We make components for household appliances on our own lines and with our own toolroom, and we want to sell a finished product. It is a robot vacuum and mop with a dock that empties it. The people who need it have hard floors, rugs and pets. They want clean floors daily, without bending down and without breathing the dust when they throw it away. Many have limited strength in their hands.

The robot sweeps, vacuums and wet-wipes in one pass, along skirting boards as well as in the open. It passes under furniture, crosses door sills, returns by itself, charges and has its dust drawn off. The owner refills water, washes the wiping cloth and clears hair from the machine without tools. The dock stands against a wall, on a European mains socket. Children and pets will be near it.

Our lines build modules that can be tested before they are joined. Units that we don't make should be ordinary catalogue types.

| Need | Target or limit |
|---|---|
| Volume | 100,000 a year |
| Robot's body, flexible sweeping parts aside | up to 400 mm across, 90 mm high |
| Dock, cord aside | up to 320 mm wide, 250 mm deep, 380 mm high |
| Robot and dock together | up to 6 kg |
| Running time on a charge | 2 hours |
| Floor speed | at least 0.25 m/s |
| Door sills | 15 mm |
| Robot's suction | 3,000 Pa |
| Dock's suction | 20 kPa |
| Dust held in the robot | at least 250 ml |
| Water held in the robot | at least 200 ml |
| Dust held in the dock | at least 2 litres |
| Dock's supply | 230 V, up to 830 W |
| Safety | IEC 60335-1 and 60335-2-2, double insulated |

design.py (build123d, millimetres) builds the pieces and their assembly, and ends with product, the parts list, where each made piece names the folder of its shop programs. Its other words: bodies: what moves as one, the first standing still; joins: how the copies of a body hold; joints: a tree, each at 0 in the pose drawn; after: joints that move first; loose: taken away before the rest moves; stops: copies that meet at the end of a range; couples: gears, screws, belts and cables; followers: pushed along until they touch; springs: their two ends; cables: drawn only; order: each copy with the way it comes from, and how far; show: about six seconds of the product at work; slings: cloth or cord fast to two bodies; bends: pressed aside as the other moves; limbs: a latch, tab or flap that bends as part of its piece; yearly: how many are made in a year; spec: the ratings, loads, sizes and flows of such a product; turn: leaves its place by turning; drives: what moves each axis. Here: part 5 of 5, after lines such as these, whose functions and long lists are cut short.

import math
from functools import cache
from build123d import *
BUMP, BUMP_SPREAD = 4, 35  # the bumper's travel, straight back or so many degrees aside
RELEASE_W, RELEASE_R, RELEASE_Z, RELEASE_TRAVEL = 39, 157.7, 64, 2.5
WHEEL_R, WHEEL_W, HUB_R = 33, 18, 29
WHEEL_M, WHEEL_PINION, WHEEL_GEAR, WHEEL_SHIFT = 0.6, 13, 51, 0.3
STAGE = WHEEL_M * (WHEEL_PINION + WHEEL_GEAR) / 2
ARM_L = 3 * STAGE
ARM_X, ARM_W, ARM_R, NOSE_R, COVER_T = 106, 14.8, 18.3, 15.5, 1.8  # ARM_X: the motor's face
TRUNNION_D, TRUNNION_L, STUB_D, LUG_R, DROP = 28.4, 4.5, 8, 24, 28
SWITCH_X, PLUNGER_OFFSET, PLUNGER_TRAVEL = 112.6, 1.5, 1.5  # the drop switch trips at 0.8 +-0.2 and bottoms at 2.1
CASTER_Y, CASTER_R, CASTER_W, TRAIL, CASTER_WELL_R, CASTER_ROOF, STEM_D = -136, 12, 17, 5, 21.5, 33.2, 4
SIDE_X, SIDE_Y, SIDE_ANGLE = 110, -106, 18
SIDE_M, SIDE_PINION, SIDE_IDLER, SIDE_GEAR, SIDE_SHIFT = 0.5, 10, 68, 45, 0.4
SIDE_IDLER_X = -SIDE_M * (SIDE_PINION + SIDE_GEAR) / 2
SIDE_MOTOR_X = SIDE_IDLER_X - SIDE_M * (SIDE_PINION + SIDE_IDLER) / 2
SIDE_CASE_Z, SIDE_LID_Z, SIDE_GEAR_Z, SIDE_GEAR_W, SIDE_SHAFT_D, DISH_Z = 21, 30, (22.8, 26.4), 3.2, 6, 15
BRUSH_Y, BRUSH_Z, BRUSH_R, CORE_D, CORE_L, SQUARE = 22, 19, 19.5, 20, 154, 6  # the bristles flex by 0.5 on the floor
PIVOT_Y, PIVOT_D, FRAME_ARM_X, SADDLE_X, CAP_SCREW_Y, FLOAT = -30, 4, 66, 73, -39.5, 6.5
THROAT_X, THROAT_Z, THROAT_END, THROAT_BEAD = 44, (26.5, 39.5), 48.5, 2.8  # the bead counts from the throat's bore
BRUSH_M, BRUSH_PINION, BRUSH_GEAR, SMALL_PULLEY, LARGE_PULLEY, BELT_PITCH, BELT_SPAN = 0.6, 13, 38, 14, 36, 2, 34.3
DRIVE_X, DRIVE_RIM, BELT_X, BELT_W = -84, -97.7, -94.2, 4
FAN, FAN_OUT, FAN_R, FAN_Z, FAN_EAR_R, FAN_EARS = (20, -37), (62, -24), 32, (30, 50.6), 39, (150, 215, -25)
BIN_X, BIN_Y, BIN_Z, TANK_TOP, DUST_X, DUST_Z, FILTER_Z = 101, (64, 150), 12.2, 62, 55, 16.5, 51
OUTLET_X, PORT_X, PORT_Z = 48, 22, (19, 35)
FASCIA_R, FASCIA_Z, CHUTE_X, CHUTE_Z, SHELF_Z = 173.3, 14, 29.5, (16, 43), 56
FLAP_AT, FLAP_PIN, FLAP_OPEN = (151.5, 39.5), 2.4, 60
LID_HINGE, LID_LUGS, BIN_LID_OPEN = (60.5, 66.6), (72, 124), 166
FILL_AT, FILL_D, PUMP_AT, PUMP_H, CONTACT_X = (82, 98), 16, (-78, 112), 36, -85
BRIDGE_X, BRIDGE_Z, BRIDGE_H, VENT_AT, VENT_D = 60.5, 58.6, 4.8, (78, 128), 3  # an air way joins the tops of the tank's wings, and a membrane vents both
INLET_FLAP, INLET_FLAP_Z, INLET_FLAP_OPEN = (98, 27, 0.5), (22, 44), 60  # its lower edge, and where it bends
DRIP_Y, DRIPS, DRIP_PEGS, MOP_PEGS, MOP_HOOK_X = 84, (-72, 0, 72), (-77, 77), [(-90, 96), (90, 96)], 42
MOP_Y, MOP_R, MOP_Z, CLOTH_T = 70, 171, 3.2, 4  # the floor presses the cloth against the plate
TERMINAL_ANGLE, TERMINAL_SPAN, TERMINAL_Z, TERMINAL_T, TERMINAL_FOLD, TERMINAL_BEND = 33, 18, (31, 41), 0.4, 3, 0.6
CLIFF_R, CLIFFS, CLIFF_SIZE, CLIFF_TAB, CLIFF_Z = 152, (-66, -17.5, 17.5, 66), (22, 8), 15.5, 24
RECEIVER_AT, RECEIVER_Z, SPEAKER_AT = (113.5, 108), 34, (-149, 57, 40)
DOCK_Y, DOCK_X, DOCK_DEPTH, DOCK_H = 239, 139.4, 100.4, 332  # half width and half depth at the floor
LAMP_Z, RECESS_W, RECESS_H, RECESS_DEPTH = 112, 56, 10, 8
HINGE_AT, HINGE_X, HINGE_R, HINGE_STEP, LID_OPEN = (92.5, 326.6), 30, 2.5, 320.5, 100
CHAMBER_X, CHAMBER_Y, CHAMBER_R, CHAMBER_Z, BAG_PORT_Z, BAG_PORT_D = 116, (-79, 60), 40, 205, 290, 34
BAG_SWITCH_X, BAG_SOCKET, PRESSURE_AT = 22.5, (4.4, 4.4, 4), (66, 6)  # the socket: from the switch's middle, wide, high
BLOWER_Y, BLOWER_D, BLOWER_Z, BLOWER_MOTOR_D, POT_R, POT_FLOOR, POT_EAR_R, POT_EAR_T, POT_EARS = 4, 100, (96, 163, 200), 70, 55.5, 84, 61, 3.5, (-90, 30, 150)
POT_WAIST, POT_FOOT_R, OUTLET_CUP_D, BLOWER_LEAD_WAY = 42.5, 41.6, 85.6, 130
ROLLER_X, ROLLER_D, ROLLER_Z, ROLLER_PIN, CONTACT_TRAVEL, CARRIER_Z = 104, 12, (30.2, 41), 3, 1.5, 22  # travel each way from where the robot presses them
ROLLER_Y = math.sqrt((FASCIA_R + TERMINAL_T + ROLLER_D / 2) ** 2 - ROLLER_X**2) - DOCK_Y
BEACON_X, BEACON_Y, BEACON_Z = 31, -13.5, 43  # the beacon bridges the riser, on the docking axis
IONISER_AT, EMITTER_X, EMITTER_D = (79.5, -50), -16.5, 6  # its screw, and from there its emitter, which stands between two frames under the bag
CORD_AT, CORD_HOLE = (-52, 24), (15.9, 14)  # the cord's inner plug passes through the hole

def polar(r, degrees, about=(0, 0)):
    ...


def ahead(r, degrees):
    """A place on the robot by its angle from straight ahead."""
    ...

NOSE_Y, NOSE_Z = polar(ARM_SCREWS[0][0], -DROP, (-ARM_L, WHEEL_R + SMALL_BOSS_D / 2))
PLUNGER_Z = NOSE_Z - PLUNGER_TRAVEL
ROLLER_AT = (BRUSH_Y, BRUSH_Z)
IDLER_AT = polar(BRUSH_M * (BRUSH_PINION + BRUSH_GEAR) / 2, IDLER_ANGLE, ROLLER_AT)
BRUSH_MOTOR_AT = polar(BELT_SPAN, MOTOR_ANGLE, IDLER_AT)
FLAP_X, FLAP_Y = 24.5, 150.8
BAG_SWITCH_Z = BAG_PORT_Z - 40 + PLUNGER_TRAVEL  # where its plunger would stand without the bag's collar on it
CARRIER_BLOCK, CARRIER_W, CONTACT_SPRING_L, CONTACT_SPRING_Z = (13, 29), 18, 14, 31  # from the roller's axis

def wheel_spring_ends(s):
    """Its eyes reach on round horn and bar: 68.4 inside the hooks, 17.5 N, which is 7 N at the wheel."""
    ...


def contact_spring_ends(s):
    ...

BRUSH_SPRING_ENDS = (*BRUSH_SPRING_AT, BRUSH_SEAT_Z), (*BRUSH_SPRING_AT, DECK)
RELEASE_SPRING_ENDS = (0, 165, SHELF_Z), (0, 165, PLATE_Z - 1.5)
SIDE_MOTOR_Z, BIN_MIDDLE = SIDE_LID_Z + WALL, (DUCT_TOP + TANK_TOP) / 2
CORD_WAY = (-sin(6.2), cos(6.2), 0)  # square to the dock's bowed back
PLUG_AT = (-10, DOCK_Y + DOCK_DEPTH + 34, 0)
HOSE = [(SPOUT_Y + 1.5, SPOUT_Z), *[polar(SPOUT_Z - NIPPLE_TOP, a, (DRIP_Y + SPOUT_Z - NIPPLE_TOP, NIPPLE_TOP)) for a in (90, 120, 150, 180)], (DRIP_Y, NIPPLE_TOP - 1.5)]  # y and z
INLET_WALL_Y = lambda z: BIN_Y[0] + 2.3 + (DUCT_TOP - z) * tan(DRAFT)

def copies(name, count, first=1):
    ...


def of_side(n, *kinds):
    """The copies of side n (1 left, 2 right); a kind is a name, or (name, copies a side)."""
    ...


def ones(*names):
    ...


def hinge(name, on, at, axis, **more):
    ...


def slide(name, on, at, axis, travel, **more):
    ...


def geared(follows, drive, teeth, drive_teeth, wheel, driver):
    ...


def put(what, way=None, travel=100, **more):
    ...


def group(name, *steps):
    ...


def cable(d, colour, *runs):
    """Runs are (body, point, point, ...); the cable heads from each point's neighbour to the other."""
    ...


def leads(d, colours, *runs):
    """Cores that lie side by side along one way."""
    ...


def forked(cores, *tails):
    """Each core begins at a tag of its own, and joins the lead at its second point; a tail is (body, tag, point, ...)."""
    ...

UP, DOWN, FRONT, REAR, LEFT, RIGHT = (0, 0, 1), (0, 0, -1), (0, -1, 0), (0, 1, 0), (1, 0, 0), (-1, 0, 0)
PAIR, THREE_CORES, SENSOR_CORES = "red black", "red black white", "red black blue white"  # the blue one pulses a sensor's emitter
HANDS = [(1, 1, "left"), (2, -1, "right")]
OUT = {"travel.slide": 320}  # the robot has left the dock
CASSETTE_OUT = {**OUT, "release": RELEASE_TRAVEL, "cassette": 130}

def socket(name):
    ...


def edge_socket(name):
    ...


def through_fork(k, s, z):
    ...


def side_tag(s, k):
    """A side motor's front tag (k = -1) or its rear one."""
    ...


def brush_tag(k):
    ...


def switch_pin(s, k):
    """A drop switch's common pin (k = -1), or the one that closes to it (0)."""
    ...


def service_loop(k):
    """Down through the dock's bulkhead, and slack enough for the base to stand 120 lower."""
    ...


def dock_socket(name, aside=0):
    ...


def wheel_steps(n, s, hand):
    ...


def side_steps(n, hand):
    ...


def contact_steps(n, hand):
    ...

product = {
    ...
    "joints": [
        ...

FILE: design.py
        *[joint for n, s, hand in HANDS for joint in [
            hinge(f"{hand} arm", "robot", (s * (ARM_X + 7), -ARM_L, WHEEL_R), RIGHT, range=[0, DROP], lifted=True, holds_by="load"),
            slide(f"{hand} plunger", "robot", (s * (SWITCH_X - PLUNGER_OFFSET), NOSE_Y, PLUNGER_Z + 2), UP, PLUNGER_TRAVEL),
            hinge(f"{hand} wheel", f"{hand} arm", (s * (ARM_X + ARM_W), 0, WHEEL_R), LEFT),
            hinge(f"{hand} second gear", f"{hand} arm", (s * (ARM_X + 10), 2 * STAGE - ARM_L, WHEEL_R), LEFT),
            hinge(f"{hand} first gear", f"{hand} arm", (s * (ARM_X + 6), STAGE - ARM_L, WHEEL_R), LEFT),
            hinge(f"{hand} wheel rotor", f"{hand} arm", (s * ARM_X, -ARM_L, WHEEL_R), LEFT),
            hinge(f"{hand} side brush", "robot", (s * SIDE_X, SIDE_Y, SIDE_CASE_Z - 2), (0, 0, -s)),
            hinge(f"{hand} side idler", "robot", (s * (SIDE_X + SIDE_IDLER_X), SIDE_Y, SIDE_GEAR_Z[1]), (0, 0, -s)),
            hinge(f"{hand} side rotor", "robot", (s * (SIDE_X + SIDE_MOTOR_X), SIDE_Y, SIDE_MOTOR_Z), (0, 0, -s)),
            slide(f"{hand} carrier", "dock", (s * ROLLER_X, DOCK_Y + ROLLER_Y + 20, CONTACT_SPRING_Z), REAR, CONTACT_TRAVEL, range=[-CONTACT_TRAVEL, CONTACT_TRAVEL], after=OUT),
            hinge(f"{hand} contact roller", f"{hand} carrier", (s * ROLLER_X, DOCK_Y + ROLLER_Y, sum(ROLLER_Z) / 2), UP),
        ]],
        hinge("caster", "robot", (0, CASTER_Y, CASTER_ROOF + 6), UP),
        hinge("caster wheel", "caster", (0, CASTER_Y + TRAIL, CASTER_R), LEFT),
        hinge("brush frame", "robot", (0, PIVOT_Y, BRUSH_Z), LEFT, range=[0, FLOAT]),
        hinge("main brush", "brush frame", (0, *ROLLER_AT), LEFT),
        hinge("brush idler", "brush frame", (BELT_X, *IDLER_AT), LEFT),
        hinge("brush rotor", "brush frame", (DRIVE_X, *BRUSH_MOTOR_AT), LEFT),
        hinge("fan", "robot", (*FAN, FAN_Z[0]), UP),
        slide("cassette", "robot", (0, 100, BIN_Z + 1), REAR, 130, comes_out=True, after={**OUT, "release": RELEASE_TRAVEL}, holds_by=["Release button-1", "Upper housing-1"]),
        hinge("bin lid", "cassette", (LID_HINGE[0], sum(LID_LUGS) / 2, LID_HINGE[1]), REAR, range=[0, BIN_LID_OPEN], after=CASSETTE_OUT, holds_by=ones("Lid seal", "Cassette")),  # shut, the grip of its seal holds it
        hinge("flap", "cassette", (0, *FLAP_AT), LEFT, range=[0, FLAP_OPEN], holds_by="load"),
        slide("release", "cassette", (0, 165, RELEASE_Z + 1), DOWN, RELEASE_TRAVEL),
    ],
    "stops": [
        {"joint": "dock lid", "at": LID_OPEN, "between": ones("Dock lid", "Dock shell")},
        {"joint": "bumper", "at": BUMP, "between": ones("Bumper", "Upper housing")},
        {"joint": "brush frame", "at": FLOAT, "between": ones("Brush frame", "Inlet duct")},
        {"joint": "bin lid", "at": BIN_LID_OPEN, "between": ones("Bin lid", "Fascia")},
        *[{"joint": f"{hand} arm", "at": at, "between": ones(f"{hand.title()} arm case", f"{hand.title()} wheel housing")} for n, s, hand in HANDS for at in (0, DROP)],
    ],
    "couples": [
        *[couple for n, s, hand in HANDS for couple in [
            geared(f"{hand} second gear", f"{hand} wheel", WHEEL_PINION, WHEEL_GEAR, f"Wheel cluster-{2 * n}", f"Wheel gear-{n}"),
            geared(f"{hand} first gear", f"{hand} second gear", WHEEL_PINION, WHEEL_GEAR, f"Wheel cluster-{2 * n - 1}", f"Wheel cluster-{2 * n}"),
            geared(f"{hand} wheel rotor", f"{hand} first gear", WHEEL_PINION, WHEEL_GEAR, f"Wheel pinion-{n}", f"Wheel cluster-{2 * n - 1}"),
            geared(f"{hand} side idler", f"{hand} side brush", SIDE_PINION, SIDE_GEAR, f"Side cluster-{n}", f"Side gear-{n}"),
            geared(f"{hand} side rotor", f"{hand} side idler", SIDE_PINION, SIDE_IDLER, f"Side pinion-{n}", f"Side cluster-{n}"),
        ]],
        geared("brush idler", "main brush", BRUSH_PINION, BRUSH_GEAR, "Brush cluster-1", "Brush gear-1"),
        {"follows": "brush rotor", "drive": "brush idler", "between": ["Motor pulley-1", "Brush cluster-1"], "belt": "Belt-1"},
    ],
    "followers": [{"joint": f"{hand} plunger", "between": [f"Drop plunger-{n}", f"{hand.title()} arm case-1"], "toward": -1} for n, s, hand in HANDS],
    "drives": [
        *[drive for n, s, hand in HANDS for drive in [
            {"joint": f"{hand} wheel", "by": of_side(n, "Wheel motor", "Wheel rotor"), "rated": 0.15, "peak": 0.5, "speed": 520},
            {"joint": f"{hand} side brush", "by": of_side(n, "Side motor", "Side rotor"), "rated": 0.03, "peak": 0.12, "speed": 980},
        ]],
        {"joint": "main brush", "by": ones("Brush motor", "Brush rotor"), "rated": 0.06, "peak": 0.25, "speed": 7600},
        {"joint": "fan", "by": ones("Fan housing", "Fan rotor"), "rated": 0.011, "peak": 0.02, "speed": 108000},
        {"joint": "blower", "by": ones("Blower stator", "Blower rotor"), "rated": 0.15, "peak": 0.4, "speed": 180000},
    ],
    "springs": [
        *[spring for n, s, hand in HANDS for spring in [
            {"copy": f"Suspension spring-{n}", "from": [f"{hand} arm", wheel_spring_ends(s)[0]], "to": ["robot", wheel_spring_ends(s)[1]]},
            {"copy": f"Contact spring-{n}", "from": [f"{hand} carrier", contact_spring_ends(s)[0]], "to": ["dock", contact_spring_ends(s)[1]]},
        ]],
        {"copy": "Brush frame spring-1", "from": ["brush frame", BRUSH_SPRING_ENDS[0]], "to": ["robot", BRUSH_SPRING_ENDS[1]]},
        {"copy": "Release spring-1", "from": ["cassette", RELEASE_SPRING_ENDS[0]], "to": ["release", RELEASE_SPRING_ENDS[1]]},
        {"copy": "Flap spring-1", "from": ["cassette", (CHUTE_X - 1.2, FLAP_AT[0] + 7, CHUTE_Z[1] - 0.25)], "to": ["flap", (FLAP_X + 1, FLAP_AT[0] + 1.4, FLAP_AT[1] - 8)]},
    ],
    "limbs": [{"name": "inlet flap", "of": "Inlet flap-1", "box": [[-INLET_FLAP[0] / 2 - 1, -1, -1], [INLET_FLAP[0] / 2 + 1, INLET_FLAP_Z[1] - INLET_FLAP_Z[0], 1]],
               "at": [0, INLET_WALL_Y(INLET_FLAP_Z[1]) + INLET_FLAP[2], INLET_FLAP_Z[1]], "axis": LEFT, "range": [0, INLET_FLAP_OPEN]}],
    "bends": [["Bumper leaf-1", "Bumper window-1"], ["Bumper leaf-2", "Bumper window-1"]],
    "slings": [["Bellows-1", "robot", "brush frame"]],
    # Rails: 230 V mains, 4 A, by the cord to the dock board's fuse; from there to the power supply and, by a 16 A relay with a snubber, to the blower.
    #   The bag switch lies in series with the relay's coil; the pressure sensor stops the blower on a full bag, a blockage or an open lid.
    #   24 V 1.25 A from the power supply to the dock board: ioniser, beacon, lamp, and by a switch the two contact rollers.
    #   The rollers feed the terminals, the cassette's pads, the spring contacts and the main board's LT3652HV charger (16.7 V 0.83 A), which needs no processor.
    #   14.4 V 3.5 A from the battery by a 5 A fuse: a DRV8871 bridge for each wheel, a MOSFET and a shunt for each of the three brushes,
    #   a high-side switch for the fan with its own driver, and another, with a resettable fuse, for the pump: the cassette's pins are dead at rest.
    #   3.3 V 1 A from a step-down converter, fed by dock or battery and latched on by dock or key: processor, gyroscope, radio, encoders,
    #   and the cliff, bump, obstacle, drop and beacon sensors. Switched off, the robot draws 0.1 mA.
    # There is no stop button: a dropped wheel, a cliff, a stalled wheel or a stalled brush makes the processor cut the drivers.
    "cables": [
        # the battery's lead lies in a loop on its bay, so that the pack comes out far enough to be unplugged
        *leads(1.6, "red white black", ("robot", (26, -82.5, 48.4), (26, -83.5, 52.6), (24, -92, 53.8), (10, -102, 53.8), (-5, -94, 53.8), (-8, -78, 53.8), (-8, -68, 53.4), (-8, -63, 58), *edge_socket("battery"))),
        *leads(1.1, "red black blue white", ("robot", (12, -49, 22), (4, -63, 23), (3, -69, 36), (6, -66, 52), (8, -65, 59), *edge_socket("fan"))),
        *forked(leads(1.4, PAIR, ("brush frame", brush_tag(1), (-37, -24, 54)), ("robot", (-38, -42, 60), (-27, -58, 64), *edge_socket("brush"))),
                ("brush frame", brush_tag(1)), ("brush frame", brush_tag(-1), (-38, -18, 36), (-37, -17, 46))),
        *leads(1.1, "orange black red white", ("robot", (CONTACT_X, 59.5, 64.5), (CONTACT_X, 45, 66), (-82, 10, 67), (-56, -50, 67), (-39, -75, 68), socket("cassette"))),
        *leads(0.9, PAIR, ("robot", (-144.5, 57, 40), (-130, 50, 50), (-105, 44, 66), (-94, 10, 68), (-70, -50, 69), (-20, -62, 70), (14, -64, 70), (23, -69, 69.5), (29, -76, 68), socket("speaker"))),
        *leads(0.8, SENSOR_CORES, ("robot", (0, -156.5, 60), (2, -151, 62), (10, -145, 68), socket("eye"))),
        *[lead for n, s, hand in HANDS for lead in [
            *leads(1, "red black blue white brown", (f"{hand} arm", (s * 69.4, -66.6, 33), (s * 64, -67, 37)), ("robot", (s * 62, -66, 52), (s * 62.5, -69, 66), (s * 62.5, -76, 68.5), socket(f"{hand} wheel"))),
            # red is on the left motor's plus tag and on the right motor's minus tag, so that both brushes sweep inward
            *forked(leads(1.1, PAIR, ("robot", side_tag(s, -1), (s * 79, -121, 58), (s * 76, -121, 66), (s * 68, -116, 68), socket(f"{hand} side"))),
                    ("robot", side_tag(s, -1)), ("robot", side_tag(s, 1), (s * 77 + 4, -104, 53), (s * 77 + 3, -116, 53))),
            *forked(leads(0.9, "white black", ("robot", switch_pin(s, 0), (s * SWITCH_X, NOSE_Y, 66), (s * 111, NOSE_Y - 0.3, 70.6), (s * 106, -79, 71), (s * 100, -87, 70), (s * 79, -87, 68), socket(f"{hand} drop"))),
                    *[("robot", switch_pin(s, k)) for k in (-1, 0)[::s]]),
            *leads(0.8, SENSOR_CORES, ("robot", (*ahead(CLIFF_R, s * 66), 25.5), (s * 137, -56, 44), (s * 132, -54, 59), *through_fork(1, s, 64.3), (s * 124, -90, 64), (s * 96, -96, 67), (s * 79, -95, 67), socket(f"{hand} cliff"))),
            *leads(0.8, SENSOR_CORES, ("robot", (*ahead(156.5, s * 70), 60), (s * 139, -51.5, 63), (s * 132.5, -54.5, 66.3), *through_fork(1, s, 66.3), (s * 126, -92, 67), (s * 96, -104, 68), (s * 79, -104.5, 67), socket(f"{hand} eye"))),
            *leads(0.8, SENSOR_CORES, ("robot", (*ahead(CLIFF_R, s * 17.5), 25.5), (s * 51, -143, 45), (s * 56, -137, 62), (s * 53, -132, 67), socket(f"{hand} nose"))),
            *leads(0.8, SENSOR_CORES, ("robot", (*ahead(156.5, s * 13), 69), (s * 37, -146, 69), (s * 42, -138, 67), socket(f"{hand} bump"))),
            *leads(0.8, THREE_CORES, ("robot", (s * RECEIVER_AT[0], 112.5, 45), (s * 112, 96, 44), (s * 114, 66, 35), (s * 110, 50, 33), *([(97, 42, 33), (96, 10, 40), (97, -18, 60)] if s > 0 else [(-112, 42, 52), (-97, 30, 66)]),
                                       *through_fork(0, s, 65), (s * 88, -62, 68), (s * 76, -76, 67), socket(f"{hand} beacon"))),
            cable(1.4, "red rubber" if s > 0 else "black rubber", ("cassette", (s * 71, 155.1, 36), (s * 70, 152.8, 40), *([(64, 153.5, 48), (40, 156, 49.5), (-40, 156, 49.5), (-61, 154, 51)] if s > 0 else []),
                                                                   (-63 - 4 * n, 152, 58), (-64 - 4 * n, 147, 64), (-67 - 4 * n, 136, 64.3), (-82 - 3 * n, 119, 64.3), (CONTACT_X + 2 - 4 * n, 84, 64.3), (CONTACT_X + 2 - 4 * n, 70.5, 64.5))),
            cable(1.6, "red rubber" if s > 0 else "black rubber", (f"{hand} carrier", (s * ROLLER_X, ROLLER_Y + 1, CARRIER_Z + 0.5), (s * ROLLER_X, ROLLER_Y + 2.4, 19), (s * (ROLLER_X + 3), ROLLER_Y + 5.5, 16.5)),
                  ("dock", (s * 116, -86, 13), (s * 118, -78, 12), (s * 118, -48, 12), (s * 108, -42, 12), (s * 72, -40, 14), *([] if s > 0 else [(-40, -30, 12), (30, -30, 10), (56, -31, 20)]), (70 - s, -24, 28), dock_socket("rollers", -s))),
        ]],
        cable(2.6, "black rubber", ("cassette", (*PUMP_AT, BIN_Z + PUMP_H - 1), (*PUMP_AT, TANK_TOP))),  # the sheath of the pump's cable ends in the grommet
        *leads(1, PAIR, ("cassette", (*PUMP_AT, BIN_Z + PUMP_H - 1), (*PUMP_AT, TANK_TOP - 0.5), (PUMP_AT[0], PUMP_AT[1] - 4, 65), (CONTACT_X + 4, 86, 64.5), (CONTACT_X + 4, 70.5, 64.5))),
        cable(4, "clear", ("cassette", *[(DRIPS[0], *p) for p in HOSE])),
        cable(6, "white rubber", ("dock", (PLUG_AT[0] - 29, PLUG_AT[1] - DOCK_Y, 18.5), (-60, 134, 14), (-72, 122, 14), (CORD_AT[0] - 2, 110, 23), (CORD_AT[0], 100, CORD_AT[1]), (CORD_AT[0], 86, CORD_AT[1]),
                                  (-62, 70, 36), (-82, 54, 45), (-76, 30, 47), (-48, 28, 46), (-16, 41, 45), (36, 43, 46), (60, 36, 38), dock_socket("cord"))),
        *leads(2.2, "brown blue", ("dock", dock_socket("supply"), (73, 28, 42), (40, 22, 50), (-30, 19, 51), (-70, 16, 54), (-108, 12, 42), (-113, 8, 23))),
        *leads(1.6, PAIR, ("dock", (-47, 8, 23), (-40, 4, 42), (0, 2, 47), (42, -3, 42), (52, -12, 30), dock_socket("24 V"))),
        *leads(2.4, "brown blue", ("dock", dock_socket("blower"), (86, 33, 42), (50, 35, 52), (-20, 34, 52), (-54, 36, 58), (-92, 30, 68), (-88, 54, 78), (-54, 60, 82),
                                   *[(*polar(r, BLOWER_LEAD_WAY, (0, BLOWER_Y)), z) for r, z in ((50, 82.7), (39, 82.7), (24, 78), (9, 76))], (0, BLOWER_Y, POT_FLOOR), (0, BLOWER_Y, BLOWER_Z[0] + 0.5))),
        *leads(1.2, PAIR, ("dock", (0, -91.5, LAMP_Z), (0, -86, LAMP_Z), (8, -76, LAMP_Z), (60, -52, 114), (98, -28, 116), (103, -4, 116), *service_loop(-1.5), (96, -18, 36), dock_socket("lamp"))),
        *leads(0.9, THREE_CORES, ("dock", (*PRESSURE_AT, CHAMBER_Z - 4), (PRESSURE_AT[0] + 2, PRESSURE_AT[1], 192), (92, 8, 156), *service_loop(0.5), (119, -11, 36), dock_socket("pressure"))),
        *leads(0.9, "white black", ("dock", (BAG_SWITCH_X + BAG_SOCKET[0], CHAMBER_Y[1] - 1, BAG_SWITCH_Z - 5.5), (29, 67, 245), (42, 72, 234), (72, 66, 198), (102, 34, 150), *service_loop(1.5), (120, -3, 36), dock_socket("bag"))),
        *leads(0.9, THREE_CORES, ("dock", (4, BEACON_Y - 2.5, BEACON_Z + 7), (10, -8, 50), (42, -8, 50), (74, -14, 38), dock_socket("beacon"))),
        *leads(1.1, PAIR, ("dock", (IONISER_AT[0] + EMITTER_X, IONISER_AT[1], CHAMBER_Z - 14.5), (66, -49, 180), (98, -32, 156), (104, -4, 130), *service_loop(-0.5), (107, -18, 36), dock_socket("ioniser"))),
    ],
    "order": [
        # the dock
        put("Dock housing-1"),
        put("Status lamp-1", path=[[0, 12, 0], [0, 0, 50]]), put("Cord bushing-1", CORD_WAY, 20), put("Dock shell-1", UP, 60), put(copies("Shell magnet", 2), UP, 10),
        group("chamber", put("Bag chamber-1"), put("Collar gasket-1", UP, 70), put("Bag switch-1", path=[[0, -6, 0], [0, 0, 90]]), put("Pressure sensor-1", DOWN, 15), put("Ioniser-1", DOWN, 25), put("Module screw-3", DOWN, 25),
              put("Upper blower ring-1", DOWN, 20), put(ones("Blower stator", "Blower rotor"), DOWN, 20), put("Lower blower ring-1", DOWN, 90),
              group("pot", put("Blower pot-1"), put("Exhaust filter-1", UP, 120)), put("@pot", DOWN, 120), put(copies("Pot screw", 3), DOWN, 120)),
        put("@chamber", UP, 260), put(copies("Chamber screw", 4), DOWN, 210),
        group("outlet", put("Outlet duct-1"), put("Outlet seal-1", in_place="wound")),
        put("@outlet", path=[[0, 0, -8.5], [0, -200, 0]]), put(copies("Outlet screw", 2), DOWN), put("Dock window-1", FRONT, 90), put("Mains plug-1", REAR, 20),
        group("riser", put("Riser-1"), put("Riser cover-1", LEFT, 20), put("Riser gasket-1", FRONT, 140)),
        *[contact_steps(n, hand) for n, s, hand in HANDS],
        group("base", put("Dock base-1"), put("Power supply-1", UP), put(copies("Supply screw", 4), UP), put("Dock board-1", UP), put(copies("Dock board screw", 4), UP),
              put("@left contact", UP), put("@right contact", UP), put("@riser", UP), put(copies("Riser screw", 2), UP, 310),
              put("Beacon-1", UP), put(copies("Module screw", 2), UP), put(copies("Rubber foot", 4), DOWN, 10)),
        # the base pauses 120 short of home, while the housing's six leads are plugged in through the gap
        put("@base", DOWN, 320), put(copies("Base screw", 6), DOWN), put("Nozzle seal-1", FRONT, 90),
        put("Motor filter-1", UP, 130), put("Filter grid-1", UP, 130), put("Dust bag-1", UP, 130),
        group("lid", put("Dock lid-1"), put("Lid gasket-1", DOWN, 20), put(copies("Lid magnet", 2), DOWN, 20)), put("@lid", UP, 20), put("Lid pin-1", LEFT, 120), put("Lid pin-2", RIGHT, 120),
        # the robot's modules
        *[step for n, s, hand in HANDS for step in wheel_steps(n, s, hand) + side_steps(n, hand)],
        group("caster", put("Caster fork-1"), put("Caster stem-1", DOWN, 45), put("Caster wheel-1", DOWN, 30), put("Caster axle-1", LEFT, 40)),
        group("idle cap", put("Idle cap-1"), put("Idle bush-1", RIGHT, 10)),
        group("roller", put("Roller core-1"), put(copies("Roller blade", 3) + copies("Bristle strip", 3), LEFT, 160), put("Roller drive end-1", RIGHT, 15), put("Roller idle end-1", LEFT, 15), put("@idle cap", LEFT, 15)),
        group("guard", put("Brush guard-1"), put("Scraper-1", DOWN, 15)),
        group("brush drive", put("Brush drive case-1"), put("Brush gear pin-1", RIGHT, 20), put(ones("Brush motor", "Brush rotor"), LEFT, 20), put(copies("Brush motor screw", 2), RIGHT, 20),
              put(ones("Brush bearing outer ring", "Brush bearing inner ring"), RIGHT, 20), put("Motor pulley-1", RIGHT, 20), put("Brush gear-1", RIGHT, 25), put("Brush cluster-1", RIGHT, 20),
              put("Belt-1", in_place="wound"),  # it is endless, and goes on with the cluster
              put("Brush drive cover-1", RIGHT, 10), put("Drive cover screw-1", RIGHT, 15)),
        group("brush unit", put("Brush frame-1"), put("@roller", DOWN, 45), put("@guard", DOWN, 25), put("@brush drive", RIGHT, 50), put(copies("Drive screw", 2), RIGHT, 30)),
        group("fan", put(ones("Fan housing", "Fan rotor")), put(copies("Fan grommet", 3), DOWN, 25), put("Fan gasket-1", UP, 10)),
        group("inlet", put("Inlet duct-1"), put("Inlet duct lid-1", UP, 10), put("Inlet gasket-1", REAR, 10)),
        group("exhaust", put("Exhaust duct-1"), put("Exhaust duct lid-1", UP, 10)),
        group("upper housing", put("Upper housing-1"), put("Exhaust grille-1", DOWN, 60)),
        group("bumper", put("Bumper-1"), put("Bumper window-1", FRONT, 180), put("Bumper cushion-1", in_place="wound")),
        group("tank floor", put("Tank floor-1"), put("Drip bar-1", DOWN, 10), put("Pump-1", UP, 20)),
        group("flap", put("Emptying flap-1"), put("Flap gasket-1", FRONT, 10), put("Flap spring-1", LEFT, 15)),
        group("release", put("Release button-1"), put("Release spring-1", DOWN, 25)),
        group("fascia", put("Fascia-1"), *[put(f"Charging terminal-{n}", (*polar(1, 90 - s * TERMINAL_ANGLE), 0), 40) for n, s, hand in HANDS], put("@flap", FRONT, 40), put("@release", FRONT, 60)),
        group("mop", put("Mop plate-1"), put("Mop cloth-1", DOWN, 10)),
        group("filter", put("Filter frame-1"), put("Filter seal-1", in_place="wound"), put("Filter mesh-1", UP, 25), put("Filter foam-1", UP, 25), put("HEPA filter-1", UP, 25)),
        group("bin lid", put("Bin lid-1"), put("Lid seal-1", in_place="wound")),
        group("cassette", put("Cassette-1"), put("Air bridge-1", REAR, 10), put(ones("Fill plug", "Contact pads", "Lead grommet", "Tank vent"), UP, 20), put("@tank floor", DOWN, 45),
              put("Inlet flap-1", UP, 50), put("@filter", UP, 25),
              put("@bin lid", UP, 15), put("Bin lid pin-1", FRONT, 20), put("Bin lid pin-2", REAR, 40), put("@fascia", REAR, 40), put("Lead cover-1", UP, 15)),
        # the robot
        group("robot", put("Chassis-1"), put("@caster", DOWN, 50), put("Caster clip-1", path=[[-10, 0, 0], [0, 0, 40]]),
              put(copies("Cliff sensor", 4) + copies("Beacon receiver", 2) + copies("Obstacle sensor", 3) + copies("Bump sensor", 2) + ones("Speaker", "Spring contacts"), UP, 70),
              put(copies("Cliff screw", 4) + copies("Receiver screw", 2), UP, 70), put(copies("Bumper leaf", 2), UP, 40), put(copies("Leaf screw", 2), UP, 30),
              put("@brush unit", UP, 80), put(copies("Pivot cap", 2), path=[[0, 0, 3], [0, -11, 0], [0, 0, 60]]), put(copies("Cap screw", 2), UP, 70), put("Bellows-1", REAR, 120),
              *[step for n, s, hand in HANDS for step in [put(f"@{hand} arm", UP, 80), put(f"@{hand} wheel housing", UP, 50), put(f"@{hand} side drive", UP, 70)]],
              put(copies("Wheel housing screw", 6) + copies("Side case screw", 4), UP, 70), put(copies("Suspension spring", 2), UP, 30), put("@fan", UP, 70), put(copies("Fan screw", 3), UP, 70),
              put("@inlet", UP, 30), put("@exhaust", UP, 40), put(copies("Duct screw", 2), UP, 20), put("Main board-1", UP, 30), put(copies("Board screw", 4), UP, 30), put("Brush frame spring-1", UP, 40),
              put("@cassette", REAR, 130), put("@upper housing", UP, 70), put(copies("Housing screw", 6), DOWN, 80), put("@bumper", UP, 70), put("Bumper strip-1", DOWN, 30), put(copies("Strip screw", 4), DOWN, 30),
              put("Button pad-1", UP, 20), put("Top plate-1", UP, 10), put("Battery-1", DOWN, 55), put("Battery door-1", DOWN, 20), put(copies("Door screw", 2), DOWN, 25),
              put("@left side brush", DOWN, 20), put("@right side brush", DOWN, 20), put("@mop", DOWN, 20)),
        put("@robot", FRONT, 120),
    ],
    "show": [
        {"move": {"flap": 55, "blower": 720}, "seconds": 0.7},
        {"move": {"flap": 0, "blower": 1080}, "seconds": 0.4},
        {"move": {"travel.slide": 300, "left wheel": 520, "right wheel": 520, "caster wheel": 1430, "left side brush": 900, "right side brush": 900, "main brush": 1440, "fan": 1440}, "seconds": 2, "steady": True},
        {"move": {"travel.turn": 60, "left wheel": 278, "right wheel": 762, "caster": 90, "left side brush": 1440, "right side brush": 1440, "main brush": 2160, "fan": 2160, "dock lid": 90}, "seconds": 1.3},
        {"move": {"bumper": BUMP, "brush frame": 5, "left side brush": 1620, "right side brush": 1620}, "seconds": 0.4},
        {"move": {"bumper": 0, "brush frame": 0, "travel.turn": 0, "left wheel": 520, "right wheel": 520, "caster": 0, "left side brush": 2160, "right side brush": 2160, "main brush": 2880, "dock lid": 0}, "seconds": 1.3},
    ],
    "spec": {
        "grams": 5000,
        "volts": 230, "watts": 830, "run_hours": 2,
        "flows": [
            {"of": "air", "bar": 0.03, "in": [0, THROAT_END - 2, sum(THROAT_Z) / 2], "out": [0, sum(BIN_Y) / 2, 35], "open": {"inlet flap": INLET_FLAP_OPEN}, "bore": 10},  # from the brush into the bin
            {"of": "air", "bar": 0.03, "in": [10, sum(BIN_Y) / 2, TANK_TOP + 3], "out": [150, 54, 55], "bore": 4},  # from above the filter, by the fan, to the grille
            {"of": "water", "bar": 0.1, "in": [DRIPS[0], DRIP_Y, 16], "out": [DRIPS[-1], DRIP_Y, MOP_Z + 2], "bore": 0.5},  # from the pump's hose to the furthest drip
            {"of": "air", "bar": 0.005, "in": [BRIDGE_X, BIN_Y[1] - 5, BRIDGE_Z], "out": [-BRIDGE_X, BIN_Y[1] - 5, BRIDGE_Z], "bore": 1.5},  # from one wing of the tank to the other
            {"of": "air", "bar": 0.2, "in": [0, BIN_Y[1] - 4, sum(PORT_Z) / 2], "out": [0, DOCK_Y + CHAMBER_Y[1] - 12, BAG_PORT_Z], "open": {"flap": FLAP_OPEN}, "bore": 10},  # from the bin into the bag
        ],
    },
}
